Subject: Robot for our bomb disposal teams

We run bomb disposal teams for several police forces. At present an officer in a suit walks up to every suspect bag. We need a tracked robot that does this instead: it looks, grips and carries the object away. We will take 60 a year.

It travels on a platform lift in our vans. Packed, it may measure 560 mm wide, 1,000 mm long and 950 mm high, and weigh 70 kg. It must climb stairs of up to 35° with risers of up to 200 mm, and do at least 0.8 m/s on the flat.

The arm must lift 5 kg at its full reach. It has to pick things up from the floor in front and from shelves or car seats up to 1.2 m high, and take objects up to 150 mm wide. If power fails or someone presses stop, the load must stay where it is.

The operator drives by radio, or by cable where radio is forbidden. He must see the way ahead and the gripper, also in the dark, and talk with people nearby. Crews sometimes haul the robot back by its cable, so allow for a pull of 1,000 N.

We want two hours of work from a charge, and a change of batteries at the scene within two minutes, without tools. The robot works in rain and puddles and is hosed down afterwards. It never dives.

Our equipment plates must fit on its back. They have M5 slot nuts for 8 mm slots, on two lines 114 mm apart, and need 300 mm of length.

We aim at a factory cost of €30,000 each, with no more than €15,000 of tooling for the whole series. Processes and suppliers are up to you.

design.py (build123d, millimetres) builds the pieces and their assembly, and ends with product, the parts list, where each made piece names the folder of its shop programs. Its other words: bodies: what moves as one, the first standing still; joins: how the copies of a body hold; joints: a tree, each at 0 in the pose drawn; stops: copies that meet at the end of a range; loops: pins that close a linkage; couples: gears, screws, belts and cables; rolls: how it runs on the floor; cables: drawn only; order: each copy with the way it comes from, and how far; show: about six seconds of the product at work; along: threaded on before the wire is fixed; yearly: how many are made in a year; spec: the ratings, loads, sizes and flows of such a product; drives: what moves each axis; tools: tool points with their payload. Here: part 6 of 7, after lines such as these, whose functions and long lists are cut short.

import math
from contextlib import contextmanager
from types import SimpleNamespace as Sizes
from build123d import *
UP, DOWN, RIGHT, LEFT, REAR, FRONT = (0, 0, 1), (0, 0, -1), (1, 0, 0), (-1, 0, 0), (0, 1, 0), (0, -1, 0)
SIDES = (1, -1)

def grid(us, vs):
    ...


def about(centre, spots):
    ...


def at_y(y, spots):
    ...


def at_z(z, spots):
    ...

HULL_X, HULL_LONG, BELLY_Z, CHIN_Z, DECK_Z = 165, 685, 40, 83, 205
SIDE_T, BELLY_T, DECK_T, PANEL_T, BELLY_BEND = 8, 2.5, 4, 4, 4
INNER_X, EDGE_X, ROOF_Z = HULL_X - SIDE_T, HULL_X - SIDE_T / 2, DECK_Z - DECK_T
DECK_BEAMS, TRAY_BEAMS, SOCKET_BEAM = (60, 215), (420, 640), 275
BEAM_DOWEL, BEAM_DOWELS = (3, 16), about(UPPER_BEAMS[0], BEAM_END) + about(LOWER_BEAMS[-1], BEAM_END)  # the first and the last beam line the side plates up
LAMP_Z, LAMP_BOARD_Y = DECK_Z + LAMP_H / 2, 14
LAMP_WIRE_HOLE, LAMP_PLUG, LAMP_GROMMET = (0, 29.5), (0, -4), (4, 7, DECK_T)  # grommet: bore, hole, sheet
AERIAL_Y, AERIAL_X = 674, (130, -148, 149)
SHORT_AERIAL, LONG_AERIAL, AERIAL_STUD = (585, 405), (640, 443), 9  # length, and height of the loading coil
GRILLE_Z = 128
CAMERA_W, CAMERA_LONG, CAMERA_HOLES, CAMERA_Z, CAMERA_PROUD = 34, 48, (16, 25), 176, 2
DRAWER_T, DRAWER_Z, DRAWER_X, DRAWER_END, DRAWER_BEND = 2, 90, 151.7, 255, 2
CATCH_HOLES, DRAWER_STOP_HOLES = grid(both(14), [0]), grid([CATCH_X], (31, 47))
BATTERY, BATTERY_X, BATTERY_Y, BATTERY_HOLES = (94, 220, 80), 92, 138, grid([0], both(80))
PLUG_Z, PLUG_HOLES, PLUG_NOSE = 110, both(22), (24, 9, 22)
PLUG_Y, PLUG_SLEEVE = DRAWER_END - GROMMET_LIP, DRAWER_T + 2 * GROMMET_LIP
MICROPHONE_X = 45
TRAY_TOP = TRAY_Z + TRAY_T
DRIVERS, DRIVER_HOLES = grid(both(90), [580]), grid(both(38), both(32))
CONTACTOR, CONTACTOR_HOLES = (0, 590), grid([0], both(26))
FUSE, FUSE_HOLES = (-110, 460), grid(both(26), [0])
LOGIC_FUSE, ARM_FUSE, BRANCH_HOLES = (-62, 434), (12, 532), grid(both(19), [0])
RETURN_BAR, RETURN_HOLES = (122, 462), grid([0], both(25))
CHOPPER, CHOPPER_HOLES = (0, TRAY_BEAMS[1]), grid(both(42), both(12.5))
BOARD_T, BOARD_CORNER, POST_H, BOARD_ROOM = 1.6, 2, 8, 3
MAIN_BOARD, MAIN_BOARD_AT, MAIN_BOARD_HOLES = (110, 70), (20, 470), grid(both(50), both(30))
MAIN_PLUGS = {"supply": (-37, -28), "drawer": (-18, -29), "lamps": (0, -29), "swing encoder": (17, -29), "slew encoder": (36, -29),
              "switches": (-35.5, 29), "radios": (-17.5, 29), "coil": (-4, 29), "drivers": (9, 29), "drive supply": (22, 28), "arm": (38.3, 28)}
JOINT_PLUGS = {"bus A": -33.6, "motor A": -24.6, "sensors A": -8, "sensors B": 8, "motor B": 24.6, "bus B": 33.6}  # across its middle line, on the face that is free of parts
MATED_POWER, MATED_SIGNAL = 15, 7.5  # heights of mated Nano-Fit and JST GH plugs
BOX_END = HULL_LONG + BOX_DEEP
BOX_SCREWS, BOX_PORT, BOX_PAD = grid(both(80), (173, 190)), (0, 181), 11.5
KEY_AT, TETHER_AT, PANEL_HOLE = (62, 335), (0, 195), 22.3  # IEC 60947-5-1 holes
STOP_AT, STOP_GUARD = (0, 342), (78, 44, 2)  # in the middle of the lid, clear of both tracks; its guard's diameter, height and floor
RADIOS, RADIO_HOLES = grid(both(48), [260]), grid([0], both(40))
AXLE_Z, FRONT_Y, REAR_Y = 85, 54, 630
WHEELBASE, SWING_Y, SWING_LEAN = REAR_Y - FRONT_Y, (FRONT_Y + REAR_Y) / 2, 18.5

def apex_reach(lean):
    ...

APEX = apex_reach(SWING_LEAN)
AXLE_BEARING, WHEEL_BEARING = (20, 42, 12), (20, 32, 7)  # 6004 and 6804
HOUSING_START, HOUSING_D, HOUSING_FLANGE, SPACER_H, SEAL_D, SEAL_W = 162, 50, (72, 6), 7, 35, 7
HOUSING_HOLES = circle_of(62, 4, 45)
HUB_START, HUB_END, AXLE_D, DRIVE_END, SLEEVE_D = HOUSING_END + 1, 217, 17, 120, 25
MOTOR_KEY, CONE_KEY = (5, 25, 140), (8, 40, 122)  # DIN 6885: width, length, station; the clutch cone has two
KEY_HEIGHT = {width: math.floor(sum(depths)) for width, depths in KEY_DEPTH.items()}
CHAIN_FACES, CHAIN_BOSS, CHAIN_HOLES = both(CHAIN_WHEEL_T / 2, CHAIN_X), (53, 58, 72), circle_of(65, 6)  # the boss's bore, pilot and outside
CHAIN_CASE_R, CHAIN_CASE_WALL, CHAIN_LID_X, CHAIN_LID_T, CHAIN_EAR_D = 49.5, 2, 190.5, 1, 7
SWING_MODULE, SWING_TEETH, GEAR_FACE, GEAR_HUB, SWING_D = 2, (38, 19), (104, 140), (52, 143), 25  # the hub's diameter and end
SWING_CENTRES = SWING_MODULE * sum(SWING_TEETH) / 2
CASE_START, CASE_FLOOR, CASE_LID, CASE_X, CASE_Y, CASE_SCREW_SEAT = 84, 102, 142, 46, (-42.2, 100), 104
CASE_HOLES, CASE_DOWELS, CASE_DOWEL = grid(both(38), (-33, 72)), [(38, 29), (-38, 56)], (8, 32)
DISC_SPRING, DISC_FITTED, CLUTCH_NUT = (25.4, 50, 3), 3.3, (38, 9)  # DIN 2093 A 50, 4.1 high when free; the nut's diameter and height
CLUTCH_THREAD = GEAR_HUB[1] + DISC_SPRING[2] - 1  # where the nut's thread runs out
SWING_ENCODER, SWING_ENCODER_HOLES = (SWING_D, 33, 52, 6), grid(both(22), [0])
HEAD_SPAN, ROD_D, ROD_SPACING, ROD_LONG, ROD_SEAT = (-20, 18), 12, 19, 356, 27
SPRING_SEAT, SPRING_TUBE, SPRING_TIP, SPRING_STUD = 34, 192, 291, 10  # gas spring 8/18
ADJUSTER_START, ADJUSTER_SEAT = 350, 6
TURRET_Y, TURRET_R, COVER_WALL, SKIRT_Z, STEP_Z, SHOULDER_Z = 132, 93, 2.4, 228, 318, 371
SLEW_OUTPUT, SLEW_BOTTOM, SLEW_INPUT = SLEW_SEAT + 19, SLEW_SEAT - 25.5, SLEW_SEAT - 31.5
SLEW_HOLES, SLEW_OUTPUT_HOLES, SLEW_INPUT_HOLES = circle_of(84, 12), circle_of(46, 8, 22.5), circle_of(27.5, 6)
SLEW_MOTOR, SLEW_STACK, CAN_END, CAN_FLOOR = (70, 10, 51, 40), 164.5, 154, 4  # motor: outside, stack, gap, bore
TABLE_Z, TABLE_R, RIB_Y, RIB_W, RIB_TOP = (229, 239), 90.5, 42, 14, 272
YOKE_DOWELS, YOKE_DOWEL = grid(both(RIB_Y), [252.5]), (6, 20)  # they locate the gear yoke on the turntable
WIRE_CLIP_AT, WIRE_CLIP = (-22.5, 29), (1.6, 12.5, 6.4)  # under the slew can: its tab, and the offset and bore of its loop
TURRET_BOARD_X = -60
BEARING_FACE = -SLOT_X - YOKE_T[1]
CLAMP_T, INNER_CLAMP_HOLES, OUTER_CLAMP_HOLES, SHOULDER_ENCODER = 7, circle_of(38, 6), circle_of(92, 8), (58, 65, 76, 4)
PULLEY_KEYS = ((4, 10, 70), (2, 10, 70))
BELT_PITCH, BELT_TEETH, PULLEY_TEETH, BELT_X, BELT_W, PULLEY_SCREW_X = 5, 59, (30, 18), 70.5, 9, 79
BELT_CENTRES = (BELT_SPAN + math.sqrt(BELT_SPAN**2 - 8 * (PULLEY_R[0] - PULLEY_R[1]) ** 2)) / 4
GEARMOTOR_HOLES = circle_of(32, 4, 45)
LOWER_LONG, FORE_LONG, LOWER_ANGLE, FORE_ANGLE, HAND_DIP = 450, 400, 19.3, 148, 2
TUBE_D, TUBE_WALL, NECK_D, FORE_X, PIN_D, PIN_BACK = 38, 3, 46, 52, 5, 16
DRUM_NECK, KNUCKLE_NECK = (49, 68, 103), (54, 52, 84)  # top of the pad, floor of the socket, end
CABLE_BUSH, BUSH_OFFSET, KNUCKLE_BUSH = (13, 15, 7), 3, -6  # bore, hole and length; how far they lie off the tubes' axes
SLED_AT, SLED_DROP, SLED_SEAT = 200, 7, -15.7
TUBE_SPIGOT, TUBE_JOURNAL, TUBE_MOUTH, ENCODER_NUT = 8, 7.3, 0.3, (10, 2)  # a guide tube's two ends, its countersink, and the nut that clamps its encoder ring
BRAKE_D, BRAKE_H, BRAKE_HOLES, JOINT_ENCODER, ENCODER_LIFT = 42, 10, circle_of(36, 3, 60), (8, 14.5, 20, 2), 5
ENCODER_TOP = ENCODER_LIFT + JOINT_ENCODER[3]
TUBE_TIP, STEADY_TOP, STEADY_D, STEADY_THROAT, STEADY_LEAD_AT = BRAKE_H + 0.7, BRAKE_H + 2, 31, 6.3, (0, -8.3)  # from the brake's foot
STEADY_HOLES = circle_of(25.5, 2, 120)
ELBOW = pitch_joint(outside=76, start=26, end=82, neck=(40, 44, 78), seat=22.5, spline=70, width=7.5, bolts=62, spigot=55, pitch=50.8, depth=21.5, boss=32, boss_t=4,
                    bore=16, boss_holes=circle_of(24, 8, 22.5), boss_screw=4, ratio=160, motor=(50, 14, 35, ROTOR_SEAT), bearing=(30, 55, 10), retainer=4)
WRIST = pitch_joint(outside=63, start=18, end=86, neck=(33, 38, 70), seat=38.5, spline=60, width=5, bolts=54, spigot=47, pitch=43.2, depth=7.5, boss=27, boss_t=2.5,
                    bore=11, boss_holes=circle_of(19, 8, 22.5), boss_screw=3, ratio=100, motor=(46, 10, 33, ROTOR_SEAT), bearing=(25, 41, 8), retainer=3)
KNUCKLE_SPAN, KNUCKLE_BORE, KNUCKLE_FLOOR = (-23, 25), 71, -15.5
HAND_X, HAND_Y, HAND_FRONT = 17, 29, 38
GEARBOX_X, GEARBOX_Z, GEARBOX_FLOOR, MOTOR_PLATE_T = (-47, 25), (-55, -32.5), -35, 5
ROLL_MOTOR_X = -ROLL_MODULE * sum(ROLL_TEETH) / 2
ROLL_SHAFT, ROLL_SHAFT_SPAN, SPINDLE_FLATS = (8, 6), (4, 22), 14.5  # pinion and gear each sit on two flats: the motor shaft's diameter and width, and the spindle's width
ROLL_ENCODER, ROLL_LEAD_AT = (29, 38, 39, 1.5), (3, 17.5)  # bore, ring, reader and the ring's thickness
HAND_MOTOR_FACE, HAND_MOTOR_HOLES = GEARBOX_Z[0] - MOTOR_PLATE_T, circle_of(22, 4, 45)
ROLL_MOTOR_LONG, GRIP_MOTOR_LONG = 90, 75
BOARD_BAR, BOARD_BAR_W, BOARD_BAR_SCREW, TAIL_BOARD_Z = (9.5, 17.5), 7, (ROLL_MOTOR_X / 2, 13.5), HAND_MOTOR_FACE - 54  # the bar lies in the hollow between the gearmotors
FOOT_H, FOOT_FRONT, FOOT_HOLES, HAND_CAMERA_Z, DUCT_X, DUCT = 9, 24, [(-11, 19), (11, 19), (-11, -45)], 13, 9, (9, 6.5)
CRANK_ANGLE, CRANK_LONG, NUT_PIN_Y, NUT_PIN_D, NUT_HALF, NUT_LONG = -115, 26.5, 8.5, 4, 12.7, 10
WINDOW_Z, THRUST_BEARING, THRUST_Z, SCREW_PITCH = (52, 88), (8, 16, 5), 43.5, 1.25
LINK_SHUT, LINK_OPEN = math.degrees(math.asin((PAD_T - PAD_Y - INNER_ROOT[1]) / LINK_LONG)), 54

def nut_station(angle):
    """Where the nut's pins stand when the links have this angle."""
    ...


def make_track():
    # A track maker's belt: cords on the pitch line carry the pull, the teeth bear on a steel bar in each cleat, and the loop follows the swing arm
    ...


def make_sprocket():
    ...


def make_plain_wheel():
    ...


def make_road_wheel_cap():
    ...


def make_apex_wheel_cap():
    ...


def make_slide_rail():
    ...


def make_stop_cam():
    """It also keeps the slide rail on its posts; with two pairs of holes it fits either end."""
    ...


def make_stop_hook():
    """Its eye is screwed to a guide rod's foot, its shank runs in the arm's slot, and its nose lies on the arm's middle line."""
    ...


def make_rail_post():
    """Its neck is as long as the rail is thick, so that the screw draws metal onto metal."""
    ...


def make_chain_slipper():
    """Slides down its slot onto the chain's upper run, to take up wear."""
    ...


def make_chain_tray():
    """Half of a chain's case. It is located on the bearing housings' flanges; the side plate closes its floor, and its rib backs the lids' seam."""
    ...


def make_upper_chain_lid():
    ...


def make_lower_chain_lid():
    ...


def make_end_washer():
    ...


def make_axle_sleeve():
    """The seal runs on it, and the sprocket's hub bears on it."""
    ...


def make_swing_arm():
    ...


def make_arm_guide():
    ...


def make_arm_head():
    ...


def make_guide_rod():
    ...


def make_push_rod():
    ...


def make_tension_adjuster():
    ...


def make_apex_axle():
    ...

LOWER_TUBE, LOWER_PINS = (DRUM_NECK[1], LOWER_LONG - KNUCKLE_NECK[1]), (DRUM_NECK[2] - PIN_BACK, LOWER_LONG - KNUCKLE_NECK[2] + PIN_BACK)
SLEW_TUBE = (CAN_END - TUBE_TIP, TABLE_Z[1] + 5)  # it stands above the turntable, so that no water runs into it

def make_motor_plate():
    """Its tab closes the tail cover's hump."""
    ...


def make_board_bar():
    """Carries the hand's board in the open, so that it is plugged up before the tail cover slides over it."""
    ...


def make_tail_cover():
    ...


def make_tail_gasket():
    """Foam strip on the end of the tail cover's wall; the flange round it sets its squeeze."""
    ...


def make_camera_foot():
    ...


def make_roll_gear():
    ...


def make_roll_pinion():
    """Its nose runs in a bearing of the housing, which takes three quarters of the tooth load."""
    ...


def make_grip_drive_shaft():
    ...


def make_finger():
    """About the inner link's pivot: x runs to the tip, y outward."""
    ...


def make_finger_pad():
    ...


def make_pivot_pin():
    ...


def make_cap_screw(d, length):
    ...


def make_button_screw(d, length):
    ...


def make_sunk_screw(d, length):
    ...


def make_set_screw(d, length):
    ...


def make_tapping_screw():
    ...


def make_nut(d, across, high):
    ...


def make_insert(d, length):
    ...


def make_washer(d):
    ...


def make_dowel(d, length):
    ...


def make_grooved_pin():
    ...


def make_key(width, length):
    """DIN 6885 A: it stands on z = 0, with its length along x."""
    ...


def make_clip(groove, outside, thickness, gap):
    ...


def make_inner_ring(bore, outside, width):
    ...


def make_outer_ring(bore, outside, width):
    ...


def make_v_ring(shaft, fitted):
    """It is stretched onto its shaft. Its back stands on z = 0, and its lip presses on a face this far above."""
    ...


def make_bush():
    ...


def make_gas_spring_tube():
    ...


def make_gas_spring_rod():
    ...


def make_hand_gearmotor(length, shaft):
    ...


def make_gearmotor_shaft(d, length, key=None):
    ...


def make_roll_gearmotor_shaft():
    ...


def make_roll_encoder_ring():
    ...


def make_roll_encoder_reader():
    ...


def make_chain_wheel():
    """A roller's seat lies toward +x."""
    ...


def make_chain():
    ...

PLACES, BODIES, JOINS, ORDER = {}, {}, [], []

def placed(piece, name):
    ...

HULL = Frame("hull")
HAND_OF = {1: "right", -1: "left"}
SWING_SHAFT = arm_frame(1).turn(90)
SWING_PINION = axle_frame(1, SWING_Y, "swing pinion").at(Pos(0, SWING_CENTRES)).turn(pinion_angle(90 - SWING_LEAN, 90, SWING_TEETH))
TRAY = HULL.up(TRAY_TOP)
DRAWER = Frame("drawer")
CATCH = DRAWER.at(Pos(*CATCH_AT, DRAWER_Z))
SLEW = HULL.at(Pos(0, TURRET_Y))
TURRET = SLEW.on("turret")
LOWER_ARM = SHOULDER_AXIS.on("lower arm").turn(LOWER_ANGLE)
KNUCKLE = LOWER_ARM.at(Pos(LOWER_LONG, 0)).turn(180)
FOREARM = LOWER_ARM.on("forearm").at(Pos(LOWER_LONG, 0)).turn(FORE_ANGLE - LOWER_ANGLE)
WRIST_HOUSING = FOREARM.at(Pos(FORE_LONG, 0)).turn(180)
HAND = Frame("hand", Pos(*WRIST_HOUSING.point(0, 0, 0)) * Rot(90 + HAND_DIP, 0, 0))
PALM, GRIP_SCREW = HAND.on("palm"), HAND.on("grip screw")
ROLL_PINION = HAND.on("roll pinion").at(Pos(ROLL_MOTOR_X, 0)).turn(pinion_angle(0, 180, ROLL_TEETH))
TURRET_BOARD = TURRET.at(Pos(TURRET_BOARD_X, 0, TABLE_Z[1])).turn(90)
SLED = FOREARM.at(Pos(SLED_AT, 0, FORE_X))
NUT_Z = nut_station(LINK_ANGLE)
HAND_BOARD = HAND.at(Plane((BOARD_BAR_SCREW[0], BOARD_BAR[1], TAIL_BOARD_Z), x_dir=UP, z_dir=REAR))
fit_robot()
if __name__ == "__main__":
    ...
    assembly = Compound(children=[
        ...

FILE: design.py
        *placed(make_finger(), "Finger"),  # Finger
        *placed(make_finger_pad(), "Finger pad"),  # Finger pad
        *placed(make_pivot_pin(), "Pivot pin"),  # Pivot pin
        *placed(make_clip(4, 9, 0.7, 3.3), "E-clip"),  # E-clip
        *placed(make_grooved_pin(), "Grooved pin"),  # Grooved pin
        *placed(make_roll_gear(), "Roll gear"),  # Roll gear
        *placed(make_clip(16.2, 20.8, 1, 3.3), "Circlip"),  # Circlip
        *placed(make_roll_encoder_reader(), "Roll encoder reader"),  # Roll encoder reader
        *placed(make_roll_encoder_ring(), "Roll encoder ring"),  # Roll encoder ring
        *placed(make_motor_plate(), "Motor plate"),  # Motor plate
        *placed(make_board_bar(), "Board bar"),  # Board bar
        *placed(make_hand_gearmotor(ROLL_MOTOR_LONG, ROLL_SHAFT[0]), "Roll gearmotor"),  # Roll gearmotor
        *placed(make_roll_gearmotor_shaft(), "Roll gearmotor shaft"),  # Roll gearmotor shaft
        *placed(make_roll_pinion(), "Roll pinion"),  # Roll pinion
        *placed(make_hand_gearmotor(GRIP_MOTOR_LONG, 6), "Grip gearmotor"),  # Grip gearmotor
        *placed(make_gearmotor_shaft(6, 22), "Grip gearmotor shaft"),  # Grip gearmotor shaft
        *placed(make_grip_drive_shaft(), "Grip drive shaft"),  # Grip drive shaft
        *placed(make_tail_cover(), "Tail cover"),  # Tail cover
        *placed(make_tail_gasket(), "Tail gasket"),  # Tail gasket
        *placed(make_camera_foot(), "Camera foot"),  # Camera foot
        *placed(make_sprocket(), "Sprocket"),  # Sprocket
        *placed(make_axle_sleeve(), "Axle sleeve"),  # Axle sleeve
        *placed(make_chain_wheel(), "Chain wheel"),  # Chain wheel
        *placed(make_chain(), "Chain"),  # Chain
        *placed(make_chain_slipper(), "Chain slipper"),  # Chain slipper
        *placed(make_chain_tray(), "Chain tray"),  # Chain tray
        *placed(make_upper_chain_lid(), "Upper chain lid"),  # Upper chain lid
        *placed(make_lower_chain_lid(), "Lower chain lid"),  # Lower chain lid

        *placed(make_v_ring(CHAIN_BOSS[2], HUB_START - CHAIN_LID_X - CHAIN_LID_T), "Chain seal"),  # Chain seal
        *placed(make_rail_post(), "Rail post"),  # Rail post
        *placed(make_slide_rail(), "Slide rail"),  # Slide rail
        *placed(make_stop_cam(), "Stop cam"),  # Stop cam
        *placed(make_end_washer(), "End washer"),  # End washer
        *placed(make_plain_wheel(), "Plain wheel"),  # Plain wheel
        *placed(make_outer_ring(*WHEEL_BEARING), "Bearing 6804 outer ring"),  # Bearing 6804 outer ring
        *placed(make_inner_ring(*WHEEL_BEARING), "Bearing 6804 inner ring"),  # Bearing 6804 inner ring
        *placed(make_road_wheel_cap(), "Road wheel cap"),  # Road wheel cap
        *placed(make_swing_arm(), "Swing arm"),  # Swing arm
        *placed(make_gas_spring_tube(), "Gas spring tube"),  # Gas spring tube
        *placed(make_gas_spring_rod(), "Gas spring rod"),  # Gas spring rod
        *placed(make_arm_guide(), "Arm guide"),  # Arm guide
        *placed(make_bush(), "Bush"),  # Bush
        *placed(make_arm_head(), "Arm head"),  # Arm head
        *placed(make_tension_adjuster(), "Tension adjuster"),  # Tension adjuster
        *placed(make_push_rod(), "Push rod"),  # Push rod
        *placed(make_nut(10, 16, 5), "Thin nut M10"),  # Thin nut M10
        *placed(make_guide_rod(), "Guide rod"),  # Guide rod
        *placed(make_stop_hook(), "Stop hook"),  # Stop hook
        *placed(make_apex_wheel_cap(), "Apex wheel cap"),  # Apex wheel cap
        *placed(make_apex_axle(), "Apex axle"),  # Apex axle
        *placed(make_track(), "Track"),  # Track
        *placed(make_button_screw(2.5, 6), "Button screw M2.5x6"),  # Button screw M2.5x6
        *placed(make_button_screw(3, 6), "Button screw M3x6"),  # Button screw M3x6
        *placed(make_button_screw(3, 8), "Button screw M3x8"),  # Button screw M3x8
        *placed(make_button_screw(3, 10), "Button screw M3x10"),  # Button screw M3x10
        *placed(make_button_screw(4, 6), "Button screw M4x6"),  # Button screw M4x6
        *placed(make_button_screw(4, 8), "Button screw M4x8"),  # Button screw M4x8
        *placed(make_button_screw(4, 10), "Button screw M4x10"),  # Button screw M4x10
        *placed(make_button_screw(4, 12), "Button screw M4x12"),  # Button screw M4x12
        *placed(make_button_screw(4, 16), "Button screw M4x16"),  # Button screw M4x16
        *placed(make_button_screw(5, 8), "Button screw M5x8"),  # Button screw M5x8
        *placed(make_button_screw(5, 10), "Button screw M5x10"),  # Button screw M5x10
        *placed(make_button_screw(5, 16), "Button screw M5x16"),  # Button screw M5x16
        *placed(make_button_screw(5, 20), "Button screw M5x20"),  # Button screw M5x20
        *placed(make_button_screw(6, 12), "Button screw M6x12"),  # Button screw M6x12
        *placed(make_cap_screw(2.5, 14), "Cap screw M2.5x14"),  # Cap screw M2.5x14
        *placed(make_cap_screw(3, 10), "Cap screw M3x10"),  # Cap screw M3x10
        *placed(make_cap_screw(3, 16), "Cap screw M3x16"),  # Cap screw M3x16
        *placed(make_cap_screw(3, 25), "Cap screw M3x25"),  # Cap screw M3x25
        *placed(make_cap_screw(3, 40), "Cap screw M3x40"),  # Cap screw M3x40
        *placed(make_cap_screw(3, 45), "Cap screw M3x45"),  # Cap screw M3x45
        *placed(make_cap_screw(4, 12), "Cap screw M4x12"),  # Cap screw M4x12
        *placed(make_cap_screw(4, 16), "Cap screw M4x16"),  # Cap screw M4x16
        *placed(make_cap_screw(4, 90), "Cap screw M4x90"),  # Cap screw M4x90
        *placed(make_cap_screw(5, 14), "Cap screw M5x14"),  # Cap screw M5x14
        *placed(make_cap_screw(5, 16), "Cap screw M5x16"),  # Cap screw M5x16
        *placed(make_cap_screw(5, 20), "Cap screw M5x20"),  # Cap screw M5x20
        *placed(make_cap_screw(5, 25), "Cap screw M5x25"),  # Cap screw M5x25
        *placed(make_cap_screw(5, 30), "Cap screw M5x30"),  # Cap screw M5x30
        *placed(make_cap_screw(6, 16), "Cap screw M6x16"),  # Cap screw M6x16
        *placed(make_cap_screw(6, 20), "Cap screw M6x20"),  # Cap screw M6x20
        *placed(make_cap_screw(6, 30), "Cap screw M6x30"),  # Cap screw M6x30
        *placed(make_cap_screw(6, 60), "Cap screw M6x60"),  # Cap screw M6x60
        *placed(make_dowel(*BEAM_DOWEL), "Dowel 3x16"),  # Dowel 3x16
        *placed(make_dowel(*YOKE_DOWEL), "Dowel 6x20"),  # Dowel 6x20
        *placed(make_dowel(*CASE_DOWEL), "Dowel 8x32"),  # Dowel 8x32
        *placed(make_insert(3, 5), "Insert M3x5"),  # Insert M3x5
        *placed(make_insert(4, 8), "Insert M4x8"),  # Insert M4x8
        *placed(make_insert(6, 12), "Insert M6x12"),  # Insert M6x12
        *placed(make_key(2, 10), "Key 2x10"),  # Key 2x10
        *placed(make_key(4, 10), "Key 4x10"),  # Key 4x10
        *placed(make_key(5, 25), "Key 5x25"),  # Key 5x25
        *placed(make_key(8, 40), "Key 8x40"),  # Key 8x40
        *placed(make_set_screw(3, 3), "Set screw M3x3"),  # Set screw M3x3
        *placed(make_set_screw(3, 4), "Set screw M3x4"),  # Set screw M3x4
        *placed(make_set_screw(4, 4), "Set screw M4x4"),  # Set screw M4x4
        *placed(make_sunk_screw(3, 8), "Sunk screw M3x8"),  # Sunk screw M3x8
        *placed(make_sunk_screw(3, 10), "Sunk screw M3x10"),  # Sunk screw M3x10
        *placed(make_sunk_screw(3, 16), "Sunk screw M3x16"),  # Sunk screw M3x16
        *placed(make_sunk_screw(4, 12), "Sunk screw M4x12"),  # Sunk screw M4x12
        *placed(make_sunk_screw(4, 16), "Sunk screw M4x16"),  # Sunk screw M4x16
        *placed(make_sunk_screw(6, 16), "Sunk screw M6x16"),  # Sunk screw M6x16
        *placed(make_sunk_screw(6, 60), "Sunk screw M6x60"),  # Sunk screw M6x60
        *placed(make_tapping_screw(), "Tapping screw 2.9x9.5"),  # Tapping screw 2.9x9.5
        *placed(make_washer(4), "Washer M4"),  # Washer M4
        *placed(make_washer(5), "Washer M5"),  # Washer M5
    ])



BEND_RADIUS = 3.1  # in diameters
HARNESS = ((1.5, -2.05), (2.4, 0), (1.5, 2.05))  # the arm's 24 V, signal cable and return, as (diameter, offset): loose, so that they twist in the guide tubes
LOFT = 191  # the cables' level between the swing motor and the hatch


def cable(d, *legs):
    """Each leg is a frame and the corners in it; every corner is rounded to the bend radius."""
    corners = [(frame.body, Vector(frame.point(*point))) for frame, *points in legs for point in points]
    runs = [b - a for (_, a), (_, b) in zip(corners, corners[1:])]
    cuts = [0, *[BEND_RADIUS * d * math.tan(math.radians(before.get_angle(after)) / 2) for before, after in zip(runs, runs[1:])], 0]
    assert all(a + b < run.length for a, b, run in zip(cuts, cuts[1:], runs)), "a bend has no room"
    through = [(*corners[0], runs[0])]
    for (body, corner), cut, before, after in zip(corners[1:], cuts[1:], runs, runs[1:]):
        through += [(body, corner - before.normalized() * cut, before), (body, corner + after.normalized() * cut, after)] if cut > 0.1 else [(body, corner, after)]
    through.append((*corners[-1], runs[-1]))
    return {"d": d, "finish": "black rubber", "through": [[body, [round(v, 2) for v in point], [round(v, 4) for v in way.normalized()]] for body, point, way in through]}


def harness(*legs):
    """Each leg also gives the direction in which the three lie side by side. Their crimped contacts are threaded through the joints, and then clicked into the plugs."""
    return [cable(d, *[(frame, *[Vector(point) + Vector(across) * offset for point in points]) for frame, across, *points in legs]) for d, offset in HARNESS]


def main_plug(name, height, pin=0):
    """From the board up to this height."""
    x, y = about(MAIN_BOARD_AT, [MAIN_PLUGS[name]])[0]
    return [(x + pin, y, TRAY_TOP + POST_H + BOARD_T), (x + pin, y, height)]


def terminal(side, x, end, height):
    """From a driver's front (-1) or rear (1) strip up to this height."""
    spot = (side * (DRIVERS[1][0] + x), DRIVERS[1][1] + end * 29)
    return [(*spot, TRAY_TOP + 16), (*spot, height)]


def post(unit, offset, top, height):
    """From a terminal on a unit that stands this high on the tray, up to this height."""
    spot = about(unit, [offset])[0]
    return [(*spot, TRAY_TOP + top), (*spot, height)]


def joint_plug(name, d, pin=0, more=0.0):
    """A lead of this diameter rises straight through its mated plug, and bends only above it."""
    height = (MATED_SIGNAL if name.startswith("sensors") else MATED_POWER) + BEND_RADIUS * d + more
    return [(JOINT_PLUGS[name], pin, BOARD_T), (JOINT_PLUGS[name], pin, BOARD_T + height)]


def supply_cables():
    """Up to the branch fuses every lead has the 6 mm2 that the main fuse protects."""
    socket, stud = PLUG_Z + 9, TRAY_TOP + 49
    fuse, logic, arm = [lambda x, height, unit=unit, top=top: post(unit, (x, 0), top, height) for unit, top in ((FUSE, 22), (LOGIC_FUSE, 18), (ARM_FUSE, 18))]
    minus = lambda k, height: post(RETURN_BAR, (0, 8 * k), 14, height)
    chopper = lambda x, height: post(CHOPPER, (x, 0), 20, height)
    leads = [
        (5, (-12, SOCKET_BEAM, socket), (-12, SOCKET_BEAM, LOFT), (FUSE[0] - 14, 410, LOFT), *fuse(-14, LOFT)[::-1]),
        (5, *fuse(15, 195), (-42, 540, 195), (-42, CONTACTOR[1], stud), (-14, CONTACTOR[1], stud)),
        (5, *fuse(9, 178), *logic(-8, 178)[::-1]),
        (2, *logic(8, 168), *main_plug("supply", 168, -2)[::-1]),
        (5, (14, CONTACTOR[1], stud), (40, CONTACTOR[1], stud), *terminal(1, -22, 1, stud)[::-1]),
        (5, (11, CONTACTOR[1] + 3, stud), (11, 622, 195), (-40, 622, 195), *terminal(-1, -22, 1, 195)[::-1]),
        (5, (11, CONTACTOR[1] - 3, stud), (11, 560, stud), *arm(-8, stud)[::-1]),
        (2.5, *arm(8, 172), *main_plug("drive supply", 172, -2)[::-1]),
        (5, *terminal(1, -15, 1, 178), *chopper(25, 178)[::-1]),
        (5, (12, SOCKET_BEAM, socket), (12, SOCKET_BEAM, LOFT), (RETURN_BAR[0], 410, LOFT), *minus(-2, LOFT)[::-1]),
        (5, *minus(2, 180), *terminal(1, 0, -1, 180)[::-1]),
        (5, *minus(1, 188), (144, 520, 188), (144, 609, 188), *terminal(1, 15, 1, 188)[::-1]),
        (5, *terminal(1, 8, 1, 174), (80, 652, 174), (-80, 652, 174), *terminal(-1, 15, 1, 174)[::-1]),
        (5, *terminal(-1, 8, 1, 175), (-70, 632, 175), *chopper(-25, 175)[::-1]),
        (2, *minus(-1, 164), (0, 458, 164), *main_plug("supply", 164, 2)[::-1]),
        (2.5, *minus(0, 168), *main_plug("drive supply", 168, 2)[::-1]),
    ]
    return [cable(d, (HULL, *points)) for d, *points in leads]


def hull_cables():
    socket, plug = PLUG_Z + 9, PLUG_Y - 6
    floor, port, brake = DRAWER_Z + 5, BOX_PORT[1], CAN_END - BRAKE_H / 2
    to_box = lambda lane, z, *rest: [(lane * 2 - 62, 545, z), (lane * 2 - 62, 590, z), (lane * 2 - 40, 625, z), (lane, 665, z), (lane, HULL_LONG + 22, z), *rest]
    return [
        *[cable(6, (DRAWER, (side * (BATTERY_X - BATTERY[0] / 2), 185, PLUG_Z), (side * 6, 185, PLUG_Z), (side * 6, plug, PLUG_Z))) for side in SIDES],
        cable(4, (DRAWER, (0, CAMERA_LONG - CAMERA_PROUD, CAMERA_Z), (0, 66, CAMERA_Z), (0, 66, floor), (0, 195, floor), (0, 225, PLUG_Z), (0, plug, PLUG_Z))),
        *[cable(2.5, (DRAWER, (x, y, GRILLE_Z), (x, 26, GRILLE_Z), (lane, 50, floor), (lane, 205, floor), (lane, 232, PLUG_Z), (lane, plug, PLUG_Z)))
          for lane, x, y in ((-15, -15, PANEL_T + 10), (-12, MICROPHONE_X, PANEL_T + 5))],
        cable(4, (HULL, (0, SOCKET_BEAM, socket), (0, SOCKET_BEAM, LOFT), *main_plug("drawer", LOFT)[::-1])),
        cable(3, (HULL, *main_plug("coil", 163), (-6, 515, 163), (-6, CONTACTOR[1] - 20, 163))),
        cable(3, (HULL, *main_plug("drivers", 166), *terminal(1, -29, -1, 166)[::-1])),
        cable(3, (HULL, *terminal(1, -29, 1, 168), (35, 618, 160), (-35, 618, 160), *terminal(-1, -29, 1, 168)[::-1])),
        *[cable(6, (HULL, *terminal(side, 26, -1, 178), (side * 123.5, 514, 178), (side * 123.5, 514, AXLE_Z + 32))) for side in SIDES],
        cable(6, (HULL, *terminal(-1, 0, -1, 194), (-140, 480, 194), (-140, 395, 194), (-140, SWING_Y, AXLE_Z + SWING_CENTRES), (CASE_START - 180, SWING_Y, AXLE_Z + SWING_CENTRES))),
        cable(2.5, (HULL, (SWING_ENCODER[3] - INNER_X, SWING_Y, AXLE_Z + 22), (-130, SWING_Y, AXLE_Z + 22), (-120, 392, 112), (-110, 394, 160), (37, 398, 160), *main_plug("swing encoder", 160)[::-1])),
        cable(5, (HULL, *terminal(1, -12, -1, 196), (78, 410, 196), (48, 300, 196), (34, 262, 192), (30, 235, 160), (18, 200, 138), (0, TURRET_Y + 28, 138), (0, TURRET_Y + 28, SLEW_STACK - 4))),
        cable(3, (HULL, *terminal(1, 12, -1, 196), (90, 410, 196), (56, 300, 196), (44, 255, 190), (40, 200, brake), (40, TURRET_Y, brake), (BRAKE_D / 2, TURRET_Y, brake))),
        cable(1.6, (HULL, *main_plug("slew encoder", 186), (-2, 298, 186), (-18, 292, 186), (-27, 255, 182), (-22, 225, 142), (-14, 185, 129),
                    (0, TURRET_Y - STEADY_LEAD_AT[1], 129), (0, TURRET_Y - STEADY_LEAD_AT[1], CAN_END - ENCODER_TOP))),
        cable(2, (HULL, *main_plug("lamps", 196), (-60, 290, 196), (-60, 235, 180), (-60, 42, 180), (-38, LAMP_WIRE_HOLE[1], 194.5), (*LAMP_WIRE_HOLE, 194.5), (*LAMP_WIRE_HOLE, LAMP_Z + LAMP_PLUG[1]),
                  (LAMP_PLUG[0], LAMP_BOARD_Y + BOARD_T, LAMP_Z + LAMP_PLUG[1]))),
        cable(4, (HULL, *main_plug("switches", port, -2), *to_box(-7, port, (STOP_AT[0], 725, STOP_AT[1]), (STOP_AT[0], BOX_END - 45, STOP_AT[1])))),
        cable(3, (HULL, *main_plug("switches", port + 6, 2), *to_box(-4, port + 6, (KEY_AT[0], 725, KEY_AT[1]), (KEY_AT[0], BOX_END - 45, KEY_AT[1])))),
        *[cable(3, (HULL, *main_plug("radios", z, pin), *to_box(lane, z, (x, 735, height), (x, BOX_END - depth, height))))
          for pin, lane, z, (x, height), depth in ((-3, -2, port, RADIOS[0], 26), (0, 2, port + 6, RADIOS[1], 26), (3, 3, port, TETHER_AT, 14))],
        *[cable(2.5, (HULL, (x, AERIAL_Y, DECK_Z - AERIAL_STUD), (x, AERIAL_Y, z), (x / 2, AERIAL_Y - back, z), (lane, AERIAL_Y - back, z), (lane, HULL_LONG + 25, z), (end, 745, 225), (end, BOX_END - 26, 225)))
          for x, lane, back, z, end in zip(AERIAL_X, (8, -4, 3), (2, 5, 5), (port - 1, port - 7, port - 7), (30, -48, 66))],
    ]


def through_housing(j, y):
    """A lead's way from the tube, past the spring pin and through the bush, to where it turns up beside the stator."""
    aside, high = y + math.copysign(4, y), FORE_X + BUSH_OFFSET + 1
    return [(j.neck[2], aside, high), (j.neck[2] - PIN_BACK - 3, aside, high), (j.neck[1] + 2, y, high), (j.bolts / 2 - 1, y, high)]


def joint_cables(j, housing, end):
    """From the forearm's board to a joint: motor and brake from the motor plug, Hall sensors and encoder from the sensor plug."""
    board, toward, way = SLED.up(-SLED_DROP), -1 if end == "A" else 1, j.bolts / 2 - 1
    over, (_, socket) = j.brake + STEADY_TOP + 1.6, STEADY_LEAD_AT
    plug = lambda name, d, pin, *rest: (board, *joint_plug(f"{name} {end}", d, toward * pin), *[(toward * x, toward * y, z) for x, y, z in rest])
    stator = lambda y: [(x, aside, FORE_X + 0.6) for x, aside, _ in [*through_housing(j, y)[:-1], (j.motor[0] / 2 - 1.6, y, 0)]]
    return [
        cable(3, plug("motor", 3, 0, (42, 5, 25.9), (58, 5, 16)), (housing, *stator(-0.7))),
        cable(1.6, plug("motor", 1.6, 5, (38, 7.5, 21.6), (54, 8, 17)), (housing, *through_housing(j, -1.8), (way, -1.8, j.brake + 5), (BRAKE_D / 2 - 0.4, -1.8, j.brake + 5))),
        cable(1.6, plug("sensors", 1.6, 2.5, (17, 11.5, 14), (45, 11.5, 12)), (housing, *stator(-3.5))),
        cable(1.6, plug("sensors", 1.6, -2, (19, 9, 14), (45, 9, 14)), (housing, *through_housing(j, -3.8), (way, -3.8, over), (10, socket, over), (0, socket, over), (0, socket, j.brake + ENCODER_TOP))),
    ]


def over_motor(j):
    """The harness's way from the tube, up beside the stator, across the brake and down through the steady's mouth."""
    over = j.brake + STEADY_TOP + 1.6
    return [*through_housing(j, 2.2), (j.bolts / 2 - 1, 2.2, over), (12, 0, over), (-1, 0, over), (-1, 0, j.tube[1] - 12)]


def hand_cables():
    """In the board's own axes: the leads cross to the lane beside it, and go down behind the grip motor."""
    (x, y), roll_lead, floor = (BOARD_BAR_SCREW[0], BOARD_BAR[1]), ROLL_MOTOR_X + 13, -BOARD_BAR[1]
    grip_end, plate = HAND_MOTOR_FACE - GRIP_MOTOR_LONG - TAIL_BOARD_Z, GEARBOX_Z[0] - TAIL_BOARD_Z

    def lead(name, d, pin, level, *rest):
        foot, top = joint_plug(name, d, pin)
        return cable(d, (HAND_BOARD, foot, top, *[(*spot, top[2]) for spot in level], *rest))

    return [
        lead("motor A", 2.5, 0, [(-30, 20)], (-30, 20, floor), (-30, roll_lead - x, floor)),
        lead("sensors A", 1.6, 2.5, [(-18, 15.5), (-33.5, 15.5)], (-33.5, 15.5, floor), (-33.5, roll_lead - x, floor)),
        lead("sensors A", 1.6, -2, [(4, 16), (22, 16)], (42, ROLL_LEAD_AT[0] - x, ROLL_LEAD_AT[1] - y), (plate, ROLL_LEAD_AT[0] - x, ROLL_LEAD_AT[1] - y)),
        lead("motor B", 2.5, 0, [(12, 12)], (-12, 23.5, 17), (-40, 23.5, 17), (-40, 21, floor), (grip_end, 21, floor)),
        lead("sensors B", 1.6, 0, [(8, 12)], (4, 25, 9), (-36, 25, 9), (-36, 24, floor + 5), (grip_end, 24, floor + 5)),
    ]


def arm_cables():
    board, sled, lane, signal = TURRET_BOARD.up(POST_H), SLED.up(-SLED_DROP), SHOULDER_Z - BELT_CENTRES, HARNESS[1][0]
    clip = Vector(WIRE_CLIP_AT[0] + WIRE_CLIP[1], TURRET_Y + WIRE_CLIP_AT[1], CAN_END - POST_H - WIRE_CLIP[2] / 2 - 1)
    duct, channel = HAND_Y + 1.6, KNUCKLE_SPAN[0] + 1.7
    return [
        *harness((HULL, RIGHT, *main_plug("arm", 180), (46, 470, 180), (-20, 410, 186), (-24, 262, 186), (-14, 225, clip.Z), clip + (0, 8, 0), clip - (0, 5, 0)),
                 (HULL, (0.8, 0.6, 0), (-10, TURRET_Y + 9, 133), (0, TURRET_Y, 133), (0, TURRET_Y, SLEW_TUBE[0] + 8)),
                 (TURRET, REAR, (0, 0, TABLE_Z[1] - 5), (0, 0, TABLE_Z[1] + 13), (BEARING_FACE + 2, 0, TABLE_Z[1] + 13)),
                 (TURRET, (-1, 0.8, 0), (-49, 0, TABLE_Z[1] + 16)), (TURRET, LEFT, (-49, -22, TABLE_Z[1] + 21), (-49, -50, TABLE_Z[1] + 24)),
                 (TURRET, LEFT, (-56, -53, TABLE_Z[1] + 44)), (board, REAR, *joint_plug("bus A", signal, more=12)[::-1])),
        cable(3, (board, *joint_plug("motor A", 3, more=24.1)), (TURRET, (TURRET_BOARD_X, -14, lane + 13))),
        cable(1.6, (board, *joint_plug("sensors A", 1.6, -2, 5.7))),
        cable(1.6, (board, *joint_plug("sensors A", 1.6, 2.5)), (TURRET, (-75, -18, 261), (-75, -35, 280), (-60, -35, SHOULDER_Z), (BEARING_FACE - CLAMP_T, -35, SHOULDER_Z))),
        *harness((board, RIGHT, *joint_plug("bus B", signal)), (TURRET, REAR, (-66, 27, 325), (-66, 0, SHOULDER_Z - 15), (-66, 0, SHOULDER_Z), (-50, 0, SHOULDER_Z)),
                 (LOWER_ARM, FRONT, (0, 0, -25), (0, 0, -10), (DRUM_NECK[1], 0, -10), (LOWER_PINS[0] - 3, -6, -8)),
                 (KNUCKLE, REAR, (KNUCKLE_NECK[2] - PIN_BACK - 3, 6, KNUCKLE_BUSH), (KNUCKLE_NECK[1] + 2, 0, KNUCKLE_BUSH), (42.5, 0, KNUCKLE_BUSH), (42.5, 0, channel), (0, 0, channel), (0, 0, ELBOW.tube[0] + 2)),
                 (FOREARM, REAR, *over_motor(ELBOW)[::-1]), (sled, REAR, (-58, 2, 18), (-44, 0, 24), *joint_plug("bus A", signal)[::-1])),
        *joint_cables(ELBOW, FOREARM, "A"), *joint_cables(WRIST, WRIST_HOUSING, "B"),
        *harness((sled, FRONT, *joint_plug("bus B", signal), (44, 0, 24), (58, -2, 18)), (WRIST_HOUSING, REAR, *over_motor(WRIST)),
                 (HAND, DOWN, (WRIST.tube[0], 0, 0), (11, 0, 0), (11, 10, 0)), (HAND, RIGHT, (9.5, 21, -1), (9.5, duct, -1), (9.5, duct, HAND_MOTOR_FACE - 5)),
                 (HAND_BOARD, (-0.9, 0.45, 0), (37, 13, 24)), (HAND_BOARD, LEFT, *joint_plug("bus B", signal)[::-1])),
        cable(2, (HAND, (DUCT_X + 0.5, HAND_Y + FOOT_H + 2, -26), (DUCT_X + 0.5, duct + 3, -26), (DUCT_X + 0.5, duct + 3, HAND_MOTOR_FACE - 4)),
              (HAND_BOARD, (20, 25, 22.8), (-38, 25, 22.8), *joint_plug("bus A", 2)[::-1])),
        *hand_cables(),
    ]


# ---------------------------------------------------------------- pieces, joints and ratings

BLUE, BLACK, ANODISED, BRIGHT, STEEL = "#123f94 paint", "black paint", "black anodised", "aluminium", "steel"
ALUMINIUM, SHEET, TOUGH, STAINLESS = "aluminium 6061-T6", "aluminium 5052-H32", "alloy steel 42CrMo4", "stainless steel 303"
COARSE = {2.5: 0.45, 3: 0.5, 4: 0.7, 5: 0.8, 6: 1, 8: 1.25, 10: 1.5}
FINE = {8: 0.5, 22: 1.5, 25: 1.5}


def made(material, finish, *names, **words):
    return {name: {"folder": name.lower().replace(" ", "_"), "material": material, "finish": finish, **words} for name in names}


def bought(name, material, finish, parts, threads=None):
    """Parts maps each piece of the unit to its grams, and threads to its threads."""
    return {piece: {"bought": name, "material": material, "finish": finish, "grams": grams, **({"threads": threads[piece]} if piece in (threads or {}) else {})} for piece, grams in parts.items()}


def thread(d, points, way, depth, male=False, pitches=COARSE):
    """From points on a face that looks this way."""
    return [{"male": male, "d": d, "pitch": pitches[d], "from": list(point), "to": list(Vector(point) - Vector(way) * depth)} for point in points]


def standard(kind, name):
    return {piece: {"bought": piece.replace(kind, name)} for piece in PLACES if piece.startswith(kind)}


def strain_wave(joint, name, grams):
    return bought(f"strain wave reducer, {name}", "alloy steel", STEEL, dict(zip([f"{joint} {part}" for part in ("circular spline", "flexspline", "wave generator")], grams)))


def frameless(joint, name, grams):
    return {**bought(f"frameless motor {name}, 24 V, Hall sensors", "steel and copper", "copper", {f"{joint} stator": grams[0]}),
            **bought(f"frameless motor {name}, 24 V, Hall sensors", "steel and magnets", "nickel", {f"{joint} rotor": grams[1]})}


def pair(piece, name, material, finish, grams, parts=("outer ring", "inner ring")):
    return bought(name, material, finish, {f"{piece} {part}": mass for part, mass in zip(parts, grams)})


PIECES = {
    **made(ALUMINIUM, BLUE, "Right side plate", "Left side plate", "Nose cheek", "Latch keeper", "Lamp housing", "Arm head", "Shoulder drum", "Elbow knuckle", "Elbow housing", "Wrist housing"),
    **made(SHEET, BLUE, "Deck", "Hatch", "Stern deck", "Nose", "Drawer front", "Knuckle cover"),
    **made(SHEET, BLACK, "Belly", "Box lid"),
    **made(SHEET, "white paint", "Box plate"),
    **made(SHEET, ANODISED, "Upper chain lid", "Lower chain lid"),
    **made(SHEET, BRIGHT, "Electronics tray", "Drawer tray", "Lamp bezel", "Road wheel cap", "Apex wheel cap"),
    **made(ALUMINIUM, ANODISED, "Plain wheel", "Bearing housing", "Floating housing", "Stop cam", "Arm guide", "Turret base", "Lower arm tube", "Forearm tube", "Forearm plate", "Hand housing",
           "Motor plate", "Camera foot", "Gear yoke", "Bearing yoke", "Yoke bridge", "Rail post"),
    **made(ALUMINIUM, BRIGHT, "Cross beam", "Tray beam", "Drawer gusset", "Camera bracket", "Gear case", "Slew can", "Slew rotor hub", "Turntable", "Inner clamp", "Outer clamp", "Drive plate", "Lower arm plate",
           "Elbow bulkhead", "Wrist bulkhead", "Elbow cap", "Wrist cap", "Anchor beam", "Gear case lid", "Drawer stop", "Seal ring", "Shoulder motor mount", "Board bar"),
    **made("aluminium 6063-T6", BRIGHT, "Payload rail", "Seam strip"),
    **made("aluminium 7075-T6", ANODISED, "Sprocket", "Swing arm", "Palm", "Outer link", "Inner link", "Finger"),
    **made("aluminium 7075-T6", BRIGHT, "Elbow sleeve", "Wrist sleeve"),
    **made(TOUGH, "blackened steel", "Drive axle", "Front axle", "Stop hook", "Apex axle", "Swing gear", "Swing pinion", "Roll gear", "Roll pinion", "Roll spindle", "Shoulder input shaft",
           "Elbow rotor shaft", "Wrist rotor shaft"),
    **made(STAINLESS, "stainless steel", "End washer", "Spacer", "Seal sleeve", "Axle sleeve", "Handle foot", "Locating pin", "Plug sleeve", "Grip drive shaft", "Pivot pin"),
    **made(TOUGH, "chrome", "Guide rod"),
    **made(TOUGH, "blackened steel", "Swing shaft", threads=thread(SWING_D, [(0, 0, HOUSING_START)], UP, HOUSING_START - CLUTCH_THREAD, True, FINE)),
    **made("phosphor bronze", "bronze", "Clutch cone"),
    **made("stainless steel 304", "stainless steel", "Input retainer", "Elbow retainer", "Wrist retainer", "Elbow hub washer", "Wrist hub washer"),
    **made("stainless steel 304", "stainless steel", "Slew guide tube", "Elbow guide tube", "Wrist guide tube",
           threads=thread(JOINT_ENCODER[0], [(0, 0, ENCODER_TOP + ENCODER_NUT[1])], UP, ENCODER_NUT[1] + 0.5, True, FINE)),
    **made("stainless steel 304", BLACK, "Handle"),
    **made(STAINLESS, "stainless steel", "Push rod", threads=thread(10, [(0, 0, ADJUSTER_START + 16)], UP, 40, True)),
    **made(STAINLESS, "stainless steel", "Tension adjuster", threads=thread(10, [(0, 0, ADJUSTER_START)], DOWN, APEX + HEAD_SPAN[0] + ADJUSTER_SEAT - ADJUSTER_START)),
    **made(STAINLESS, "stainless steel", "Lead screw", threads=thread(8, [(0, 0, WINDOW_Z[1] - 0.5)], UP, WINDOW_Z[1] - WINDOW_Z[0], True)),
    **made("phosphor bronze", "bronze", "Grip nut", threads=thread(8, [(0, 0, NUT_LONG / 2)], UP, NUT_LONG)),
    **made("acetal (POM)", "white plastic", "Drawer guide"),
    **made("HDPE", "black plastic", "Slide rail"),
    **made("acetal (POM)", "black plastic", "Chain slipper"),
    **made("phenolic laminate", "brown plastic", "Tube steady"),
    **made("PA12", "black plastic", "Rear box", "Right turret cover", "Left turret cover", "Board sled", "Tail cover", "Window cover", "Chain tray"),
    **made("rubber NR", "black rubber", "Finger pad"),
    **made("rubber EPDM", "black rubber", "Hatch gasket", "Deck gasket", "Stern gasket", "Port gasket", "Lid gasket"),
    **made("FR4", "green", "Main board", "Joint board", "Lamp board"),
    **standard("Cap screw", "ISO4762"), **standard("Button screw", "ISO7380"), **standard("Sunk screw", "ISO10642"), **standard("Set screw", "ISO4026"),
    **standard("Thin nut", "ISO4035"), **standard("Insert", "INSERT"), **standard("Clinch nut", "CLINCH"), **standard("Washer", "ISO7089"), **standard("Dowel", "ISO2338"),

    **standard("Tapping screw", "TAPPING"),
    **{f"Bearing {size} {part} ring": {"bought": f"BEARING {size}"} for size in (6004, 6205, 6801, 6803, 6804) for part in ("outer", "inner")},
    **bought("coiled spring pin ISO 8750, 5 x 45, heavy", "spring steel", "blackened steel", {"Spring pin": 4.8}),
    **bought("centre-grooved pin ISO 8742, 4 x 35", "steel", STEEL, {"Grooved pin": 3.5}),
    **bought("rubber grommet, bore 4, for a 7 mm hole in 4 mm sheet, epdm", "rubber", "black rubber", {"Lamp grommet": 0.3}),
    **bought("rubber grommet, bore 6, for a 9 mm hole in 2 mm sheet, soft epdm", "rubber", "black rubber", {"Plug grommet": 0.3}),
    **bought("rubber grommet, bore 19, for a 25 mm hole in 2.5 mm sheet, epdm", "rubber", "black rubber", {"Port grommet": 1.7}),
    **bought("rubber grommet, bore 17, for a 22 mm hole in 7 mm plate, epdm", "rubber", "black rubber", {"Shoulder grommet": 2}),
    **bought("push-in rubber grommet, bore 13, for a 15 mm hole, epdm", "rubber", "black rubber", {"Cable bush": 0.5}),
    "E-clip": {"bought": "DIN6799 4"},
    "Elbow seal": {"bought": "ORING 67x2"},
    "Shoulder seal": {"bought": "ORING 85x1.5"},
    "Elbow cap seal": {"bought": "ORING 73x1.5"},
    "Wrist cap seal": {"bought": "ORING 60x1.5"},
    **bought("self-adhesive closed-cell foam strip, 1.5 mm, epdm", "foam", "black rubber", {"Drawer gasket": 1.3}),
    **bought("self-adhesive closed-cell foam strip, 1.5 x 4 mm, epdm", "foam", "black rubber", {"Camera gasket": 0.2}),
    **bought("self-adhesive closed-cell foam strip, 1.5 x 3 mm, epdm", "foam", "black rubber", {"Base gasket": 0.6}),
    **{piece: entry for name, length in (("Yoke gasket", 286), ("Bridge gasket", 52), ("Front cover gasket", 125), ("Rear cover gasket", 122))
       for piece, entry in bought(f"self-adhesive closed-cell foam strip, 1.5 x 2.4 x {length} mm, epdm", "foam", "black rubber", {name: 0.1}).items()},
    **bought("self-adhesive rubber strip, 1 x 8 mm, epdm", "rubber", "black rubber", {"Belly gasket": 7.5}),
    **bought("acoustic vent, IP67, 120 x 25: a membrane on a polyester carrier, self-adhesive on both faces", "PET", "black plastic", {"Grille membrane": 0.6}),
    **bought("self-adhesive closed-cell foam strip, 1.5 x 3.3 mm, epdm", "foam", "black rubber", {"Window gasket": 0.2}),
    **bought("self-adhesive closed-cell foam strip, 1.5 x 3.3 x 330 mm, epdm", "foam", "black rubber", {"Back gasket": 0.3}),
    **bought("self-adhesive closed-cell foam strip, 1.5 x 2 mm, epdm", "foam", "black rubber", {"Tail gasket": 0.1}),
    **bought("nylon P-clip for 6.4 mm, M3", "PA6", "black plastic", {"Wire clip": 0.4}),
    **{piece: entry for width, length, _ in (MOTOR_KEY, CONE_KEY, *PULLEY_KEYS)
       for piece, entry in bought(f"parallel key DIN6885 A {width} x {KEY_HEIGHT[width]} x {length}, steel C45", "steel C45", STEEL,
                                  {f"Key {width}x{length}": round(width * KEY_HEIGHT[width] * length * 0.0074, 1)}).items()},
    "Circlip": {"bought": "retaining ring DIN 471 for a 17 mm shaft", "material": "spring steel", "finish": "blackened steel", "grams": 0.8, "flexible": True},
    "Input circlip": {"bought": "retaining ring DIN 471 for a 12 mm shaft", "material": "spring steel", "finish": "blackened steel", "grams": 0.5, "flexible": True},
    **bought("disc spring DIN 2093 A 50, 50 x 25.4 x 3, free height 4.1, 12 kN as fitted", "spring steel", "blackened steel", {"Disc spring": 34}),
    **bought("slotted lock nut KMK 5, M25x1.5, with its own locking screw", "steel", STEEL, {"Clutch nut": 40}, {"Clutch nut": thread(SWING_D, [(0, 0, 0)], DOWN, CLUTCH_NUT[1], pitches=FINE)}),
    **bought("brass board post M3, 8 high", "brass", "brass", {"Standoff M3x8": 1.8},
             {"Standoff M3x8": thread(3, [(0, 0, -6)], DOWN, 6, True) + thread(3, [(0, 0, POST_H)], UP, 6)}),
    **bought("eye bolt DIN 580 M8, 1400 N, for the tether's strain relief", "steel", "blackened steel", {"Tether eye": 50}, {"Tether eye": thread(8, [(0, 0, -13)], DOWN, 13, True)}),
    **bought("small eye for a tag or the key's lanyard, M6, 100 N", "steel", "blackened steel", {"Eye bolt": 11}, {"Eye bolt": thread(6, [(0, 0, -11)], DOWN, 11, True)}),
    **pair("Bearing 6701", "ball bearing 6701-2Z, 12 x 18 x 4", "bearing steel", STEEL, (2, 1)),
    **pair("Bearing 6006", "ball bearing 6006-2RS, 30 x 55 x 13", "bearing steel", STEEL, (80, 40)),
    **pair("Shoulder bearing", "crossed roller bearing RB5013, preloaded (CC0), sealed", "bearing steel", STEEL, (155, 115)),
    **pair("Elbow bearing", "crossed roller bearing RB3010, sealed", "bearing steel", STEEL, (71, 49)),
    **pair("Wrist bearing", "crossed roller bearing RB2508, sealed", "bearing steel", STEEL, (28, 22)),
    **pair("Thrust bearing", "thrust ball bearing F8-16M, 8 x 16 x 5", "bearing steel", STEEL, (2, 2), ("housing washer", "shaft washer")),
    **bought("rotary shaft seal 25 x 35 x 7, type A, nbr", "rubber", "black rubber", {"Axle seal": 7}),
    **bought("V-ring seal VA-70, for shafts of 68 to 73, nbr", "rubber", "black rubber", {"Chain seal": 11}),
    **bought("V-ring seal VL-110, for shafts of 105 to 115, nbr", "rubber", "black rubber", {"Slew seal": 10}),
    **bought("bonded seal washer M6, self-centring, 11 x 1, steel and nbr", "steel", "zinc steel", {"Bonded seal": 0.4}),
    **bought("PTFE-lined wrapped bush 12 x 14 x 15, ISO 3547", "steel", "bronze", {"Bush": 4.6}),
    **bought("endless rubber track 66 x 36 x 56 links, aramid cords, steel drive bars", "rubber", "black rubber", {"Track": 1250}),
    **bought("roller chain ISO 606 06B-1, 148 links with its connecting link, hardened pins, greased", "steel", "blackened steel", {"Chain": 578}),
    **bought("plate wheel for chain 06B-1, 27 hardened teeth, bored 58 and drilled", "steel C45", "blackened steel", {"Chain wheel": 99}),
    **bought("gas spring 8/18, stroke 150, 500 N, M6 studs", "steel", "chrome", {"Gas spring tube": 150, "Gas spring rod": 70},
             {"Gas spring tube": thread(6, [(0, 0, SPRING_SEAT - SPRING_STUD)], DOWN, SPRING_STUD, True), "Gas spring rod": thread(6, [(0, 0, SPRING_TIP + SPRING_STUD)], UP, SPRING_STUD, True)}),
    **bought("right-angle planetary gear motor 24 V 250 W, 25 to 1, 17 N m, hollow shaft, brake and encoder, IP65", "steel", "dark grey paint", {"Track gearmotor": 3000, "Track gearmotor output": 100},
             {"Track gearmotor": thread(5, at_z(INNER_X, HOUSING_HOLES), UP, 13)}),
    **bought("planetary gear motor 80 mm with square flange, 24 V 120 W, 3.5 rpm, 130 N m, 170 peak, splined shaft DIN 5480 W20 x 1.25 x 14, brake and encoder, IP65", "steel", "dark grey paint", {"Swing gearmotor": 4300, "Swing gearmotor shaft": 130}),
    **bought("planetary gear motor 42 mm, 24 V 60 W, 400 rpm, 1.2 N m, brake and Hall sensors", "steel", "dark grey paint", {"Shoulder gearmotor": 780, "Shoulder gearmotor shaft": 13},
             {"Shoulder gearmotor": thread(4, at_z(0, GEARMOTOR_HOLES), UP, 8.8)}),
    **bought("planetary gear motor 28 mm, 24 V 12 W, 23 rpm, 3.5 N m, 8 mm shaft with two flats, brake and Hall sensors", "steel", "dark grey paint", {"Roll gearmotor": 255, "Roll gearmotor shaft": 11},
             {"Roll gearmotor": thread(3, at_z(0, HAND_MOTOR_HOLES), UP, 6.6)}),
    **bought("planetary gear motor 28 mm, 24 V 20 W, 130 rpm, 1.2 N m, Hall sensors", "steel", "dark grey paint", {"Grip gearmotor": 190, "Grip gearmotor shaft": 7},
             {"Grip gearmotor": thread(3, at_z(0, HAND_MOTOR_HOLES), UP, 6.6)}),
    **bought("strain wave reducer, hollow unit, size 20, ratio 160, 40 N m", "alloy steel", STEEL, {"Slew reducer": 938, "Slew reducer output": 276, "Slew reducer input": 120},
             {"Slew reducer output": thread(4, at_z(SLEW_OUTPUT, SLEW_OUTPUT_HOLES), UP, 7), "Slew reducer input": thread(3, at_z(SLEW_INPUT, SLEW_INPUT_HOLES), DOWN, 5)}),
    **strain_wave("Shoulder", "cup set with a spigot on each face and Oldham hub, size 32, ratio 160, 137 N m", (445, 178, 267)),
    **strain_wave("Elbow", "high-torque cup set with spigot, size 20, ratio 160, 52 N m", (130, 55, 70)),
    **strain_wave("Wrist", "flat cup set with spigot, size 17, ratio 100, 16 N m", (55, 20, 35)),
    **frameless("Slew", "70 x 10, 0.75 N m", (150, 70)), **frameless("Elbow", "50 x 14, 0.5 N m, 2.5 A", (114, 49)), **frameless("Wrist", "46 x 10, 0.25 N m", (72, 30)),
    **bought("slim spring-applied brake 42 x 10, 24 V 4 W, 0.5 N m", "steel", "zinc steel", {"Brake": 60, "Brake disc": 10}, {"Brake": thread(2.5, at_z(BRAKE_H, STEADY_HOLES), UP, 4.5)}),
    **pair("Joint encoder", "absolute ring encoder 20 mm, 5 V, single-ended SSI at TTL levels", "FR4", "green", (2, 2), ("reader", "ring")),
    **pair("Shoulder encoder", "absolute ring encoder 76 mm, 5 V, single-ended SSI at TTL levels", "FR4", "green", (9, 20), ("reader", "ring")),
    **pair("Roll encoder", "absolute ring encoder 39 mm, 5 V, single-ended SSI at TTL levels", "FR4", "green", (8, 5), ("reader", "ring")),
    **pair("Swing encoder", "absolute ring encoder 52 mm, 5 V, single-ended SSI at TTL levels", "FR4", "green", (16, 18), ("reader", "ring")),
    **bought("timing pulley HTD 5M, 30 teeth, 9 mm belt, bore 12 with keyway", "aluminium", BRIGHT, {"Large pulley": 58}, {"Large pulley": thread(3, [(12, 0, PULLEY_SCREW_X)], RIGHT, 6)}),
    **bought("timing pulley HTD 5M, 18 teeth, 9 mm belt, bore 8 with keyway", "aluminium", BRIGHT, {"Small pulley": 21}, {"Small pulley": thread(3, [(9, 0, PULLEY_SCREW_X)], RIGHT, 5)}),
    **bought("timing belt HTD 5M, 9 wide, endless, 295 long", "rubber", "black rubber", {"Toothed belt": 9}),
    **bought("over-centre lever latch 90 mm, stainless", "stainless steel", "chrome", {"Latch base": 75, "Latch lever": 60}),
    **bought("spring-loaded index plunger with flange, 6 mm pin, stroke 6", "stainless steel", "stainless steel", {"Catch body": 32, "Catch bolt": 22},
             {"Catch body": thread(4, at_z(0, CATCH_HOLES), DOWN, 6)}),
    **bought("camera 34 mm, 12 V 3 W, with four lights, IP67", "aluminium", BLACK, {"Camera": 85}, {"Camera": thread(3, at_y(-CAMERA_W / 2, grid([0], [-z for z in CAMERA_HOLES])), FRONT, 6)}),
    **bought("camera 34 mm, 12 V 3 W, with four lights, IP67", "glass", "dark grey plastic", {"Camera optics": 5}),
    **bought("LED collimator lens 16 mm", "acrylic", "clear", {"Lamp lens": 1.8}),
    **bought("loudspeaker 20 x 70, 8 ohm, 2 W", "steel", "black plastic", {"Loudspeaker": 22}),
    **bought("electret microphone 9.7 x 5", "aluminium", BRIGHT, {"Microphone": 1}),
    **bought("lithium battery pack 24 V (7 cells in series: 25.2 nominal, cut off at 23, charged to 28.7, protected at 29.75) 14 Ah, cased, with thermistor", "ABS", "dark grey plastic", {"Battery": 2000}, {"Battery": thread(5, at_z(0, BATTERY_HOLES), DOWN, 10)}),
    **bought("drawer connector plug, 2 x 60 A and 8 signal pins", "PBT", "black plastic", {"Drawer plug": 25}, {"Drawer plug": thread(4, at_z(0, grid(PLUG_HOLES, [0])), UP, 6)}),
    **bought("drawer connector socket, 2 x 60 A and 8 signal pins", "PBT", "black plastic", {"Drawer socket": 35}),
    **bought("potted dual servo driver 18 to 36 V, 2 x 20 A, IP65, CAN, encoder inputs, safe torque off, and 24 V brake outputs with a supply input of their own", "aluminium", "black paint", {"Motor driver": 190}),
    **bought("contactor 24 V 60 A, coil 18 to 32 V", "PA6", "grey plastic", {"Contactor": 150}),
    **bought("fuse holder with 40 A fuse", "PA6", "black plastic", {"Fuse holder": 40}),
    **bought("fuse holder with 5 A fuse", "PA6", "black plastic", {"Logic fuse": 15}),
    **bought("fuse holder with 10 A fuse", "PA6", "black plastic", {"Arm fuse": 15}),
    **bought("insulated bus bar, 5 terminals, 100 A", "PA6", "black plastic", {"Return bar": 45}),
    **bought("braking chopper 24 V, 29.2 V threshold, 30 A peak, 50 W, with its resistor and 2200 uF", "aluminium", BRIGHT, {"Braking chopper": 95}),
    **bought("radio modem 12 V 6 W", "aluminium", BRIGHT, {"Radio": 210}, {"Radio": thread(4, at_z(0, RADIO_HOLES), DOWN, 8)}),
    **bought("emergency stop head 22 mm, twist release", "PA6", "red plastic", {"Stop button": 28}, {"Stop button": thread(22, [(0, 0, -13)], DOWN, 12, True, pitches=FINE)}),
    **bought("guard collar for a 22 mm emergency stop, 78 mm", "PA6", "yellow plastic", {"Stop guard": 30}),
    **bought("contact block 22 mm with fixing ring, two positive-opening NC contacts, 24 V 10 A", "PA6", "grey plastic", {"Stop contacts": 40},
             {"Stop contacts": thread(22, [(0, 0, 0)], DOWN, 12, pitches=FINE)}),
    **bought("key switch head 22 mm, 2 positions", "zinc", "chrome", {"Key switch": 36}, {"Key switch": thread(22, [(0, 0, -13)], DOWN, 12, True, pitches=FINE)}),
    **bought("contact block 22 mm with fixing ring, 24 V 10 A", "PA6", "grey plastic", {"Contact block": 32}, {"Contact block": thread(22, [(0, 0, 0)], DOWN, 12, pitches=FINE)}),
    **bought("sealed tether socket 22 mm, 8 pins", "brass", "nickel", {"Tether socket": 40}, {"Tether socket": thread(22, [(0, 0, -16)], DOWN, 15, True, pitches=FINE)}),
    **bought("panel nut M22x1.5", "brass", "nickel", {"Panel nut": 8}, {"Panel nut": thread(22, [(0, 0, 0)], DOWN, 4, pitches=FINE)}),
    **bought("panel nut M8x0.5, 10 across, 2 thick", "brass", "nickel", {"Encoder nut": 0.6}, {"Encoder nut": thread(JOINT_ENCODER[0], [(0, 0, 0)], DOWN, ENCODER_NUT[1], pitches=FINE)}),
    **bought("whip aerial 585 mm with loading coil, M8 stud", "steel", "black plastic", {"Short aerial": 38}, {"Short aerial": thread(8, [(0, 0, -AERIAL_STUD)], DOWN, AERIAL_STUD, True)}),
    **bought("whip aerial 640 mm with loading coil, M8 stud", "steel", "black plastic", {"Long aerial": 40}, {"Long aerial": thread(8, [(0, 0, -AERIAL_STUD)], DOWN, AERIAL_STUD, True)}),
}


def hinge(name, on, frame, limits=None, axis=UP, **words):
    """The frame's body turns about the frame's origin."""
    return {"name": name, "type": "hinge", "on": on, "moves": frame.body, "at": frame.point(0, 0, 0), "axis": frame.way(axis), **({"range": list(limits)} if limits else {}), **words}


def slide(name, on, frame, limits, axis, **words):
    return {**hinge(name, on, frame, limits, axis, **words), "type": "slide"}


def drive(joint, by, rated, peak, speed, **words):
    return {"joint": joint, "by": by, "rated": rated, "peak": peak, "speed": speed, **words}


def apex_at(swing):
    """The gas springs keep the apex wheels in their tracks as the arms swing forward."""
    return {"swing": swing, **{f"{hand} stretch": apex_reach(SWING_LEAN - swing) - APEX for hand in HAND_OF.values()}}


FOLD = 180 + LOWER_ANGLE - FORE_ANGLE  # between the lower arm and the forearm
BEND = 180 + HAND_DIP - FORE_ANGLE  # of the hand from the forearm
GRIP = [nut_station(angle) - NUT_Z for angle in (LINK_SHUT, LINK_OPEN)]
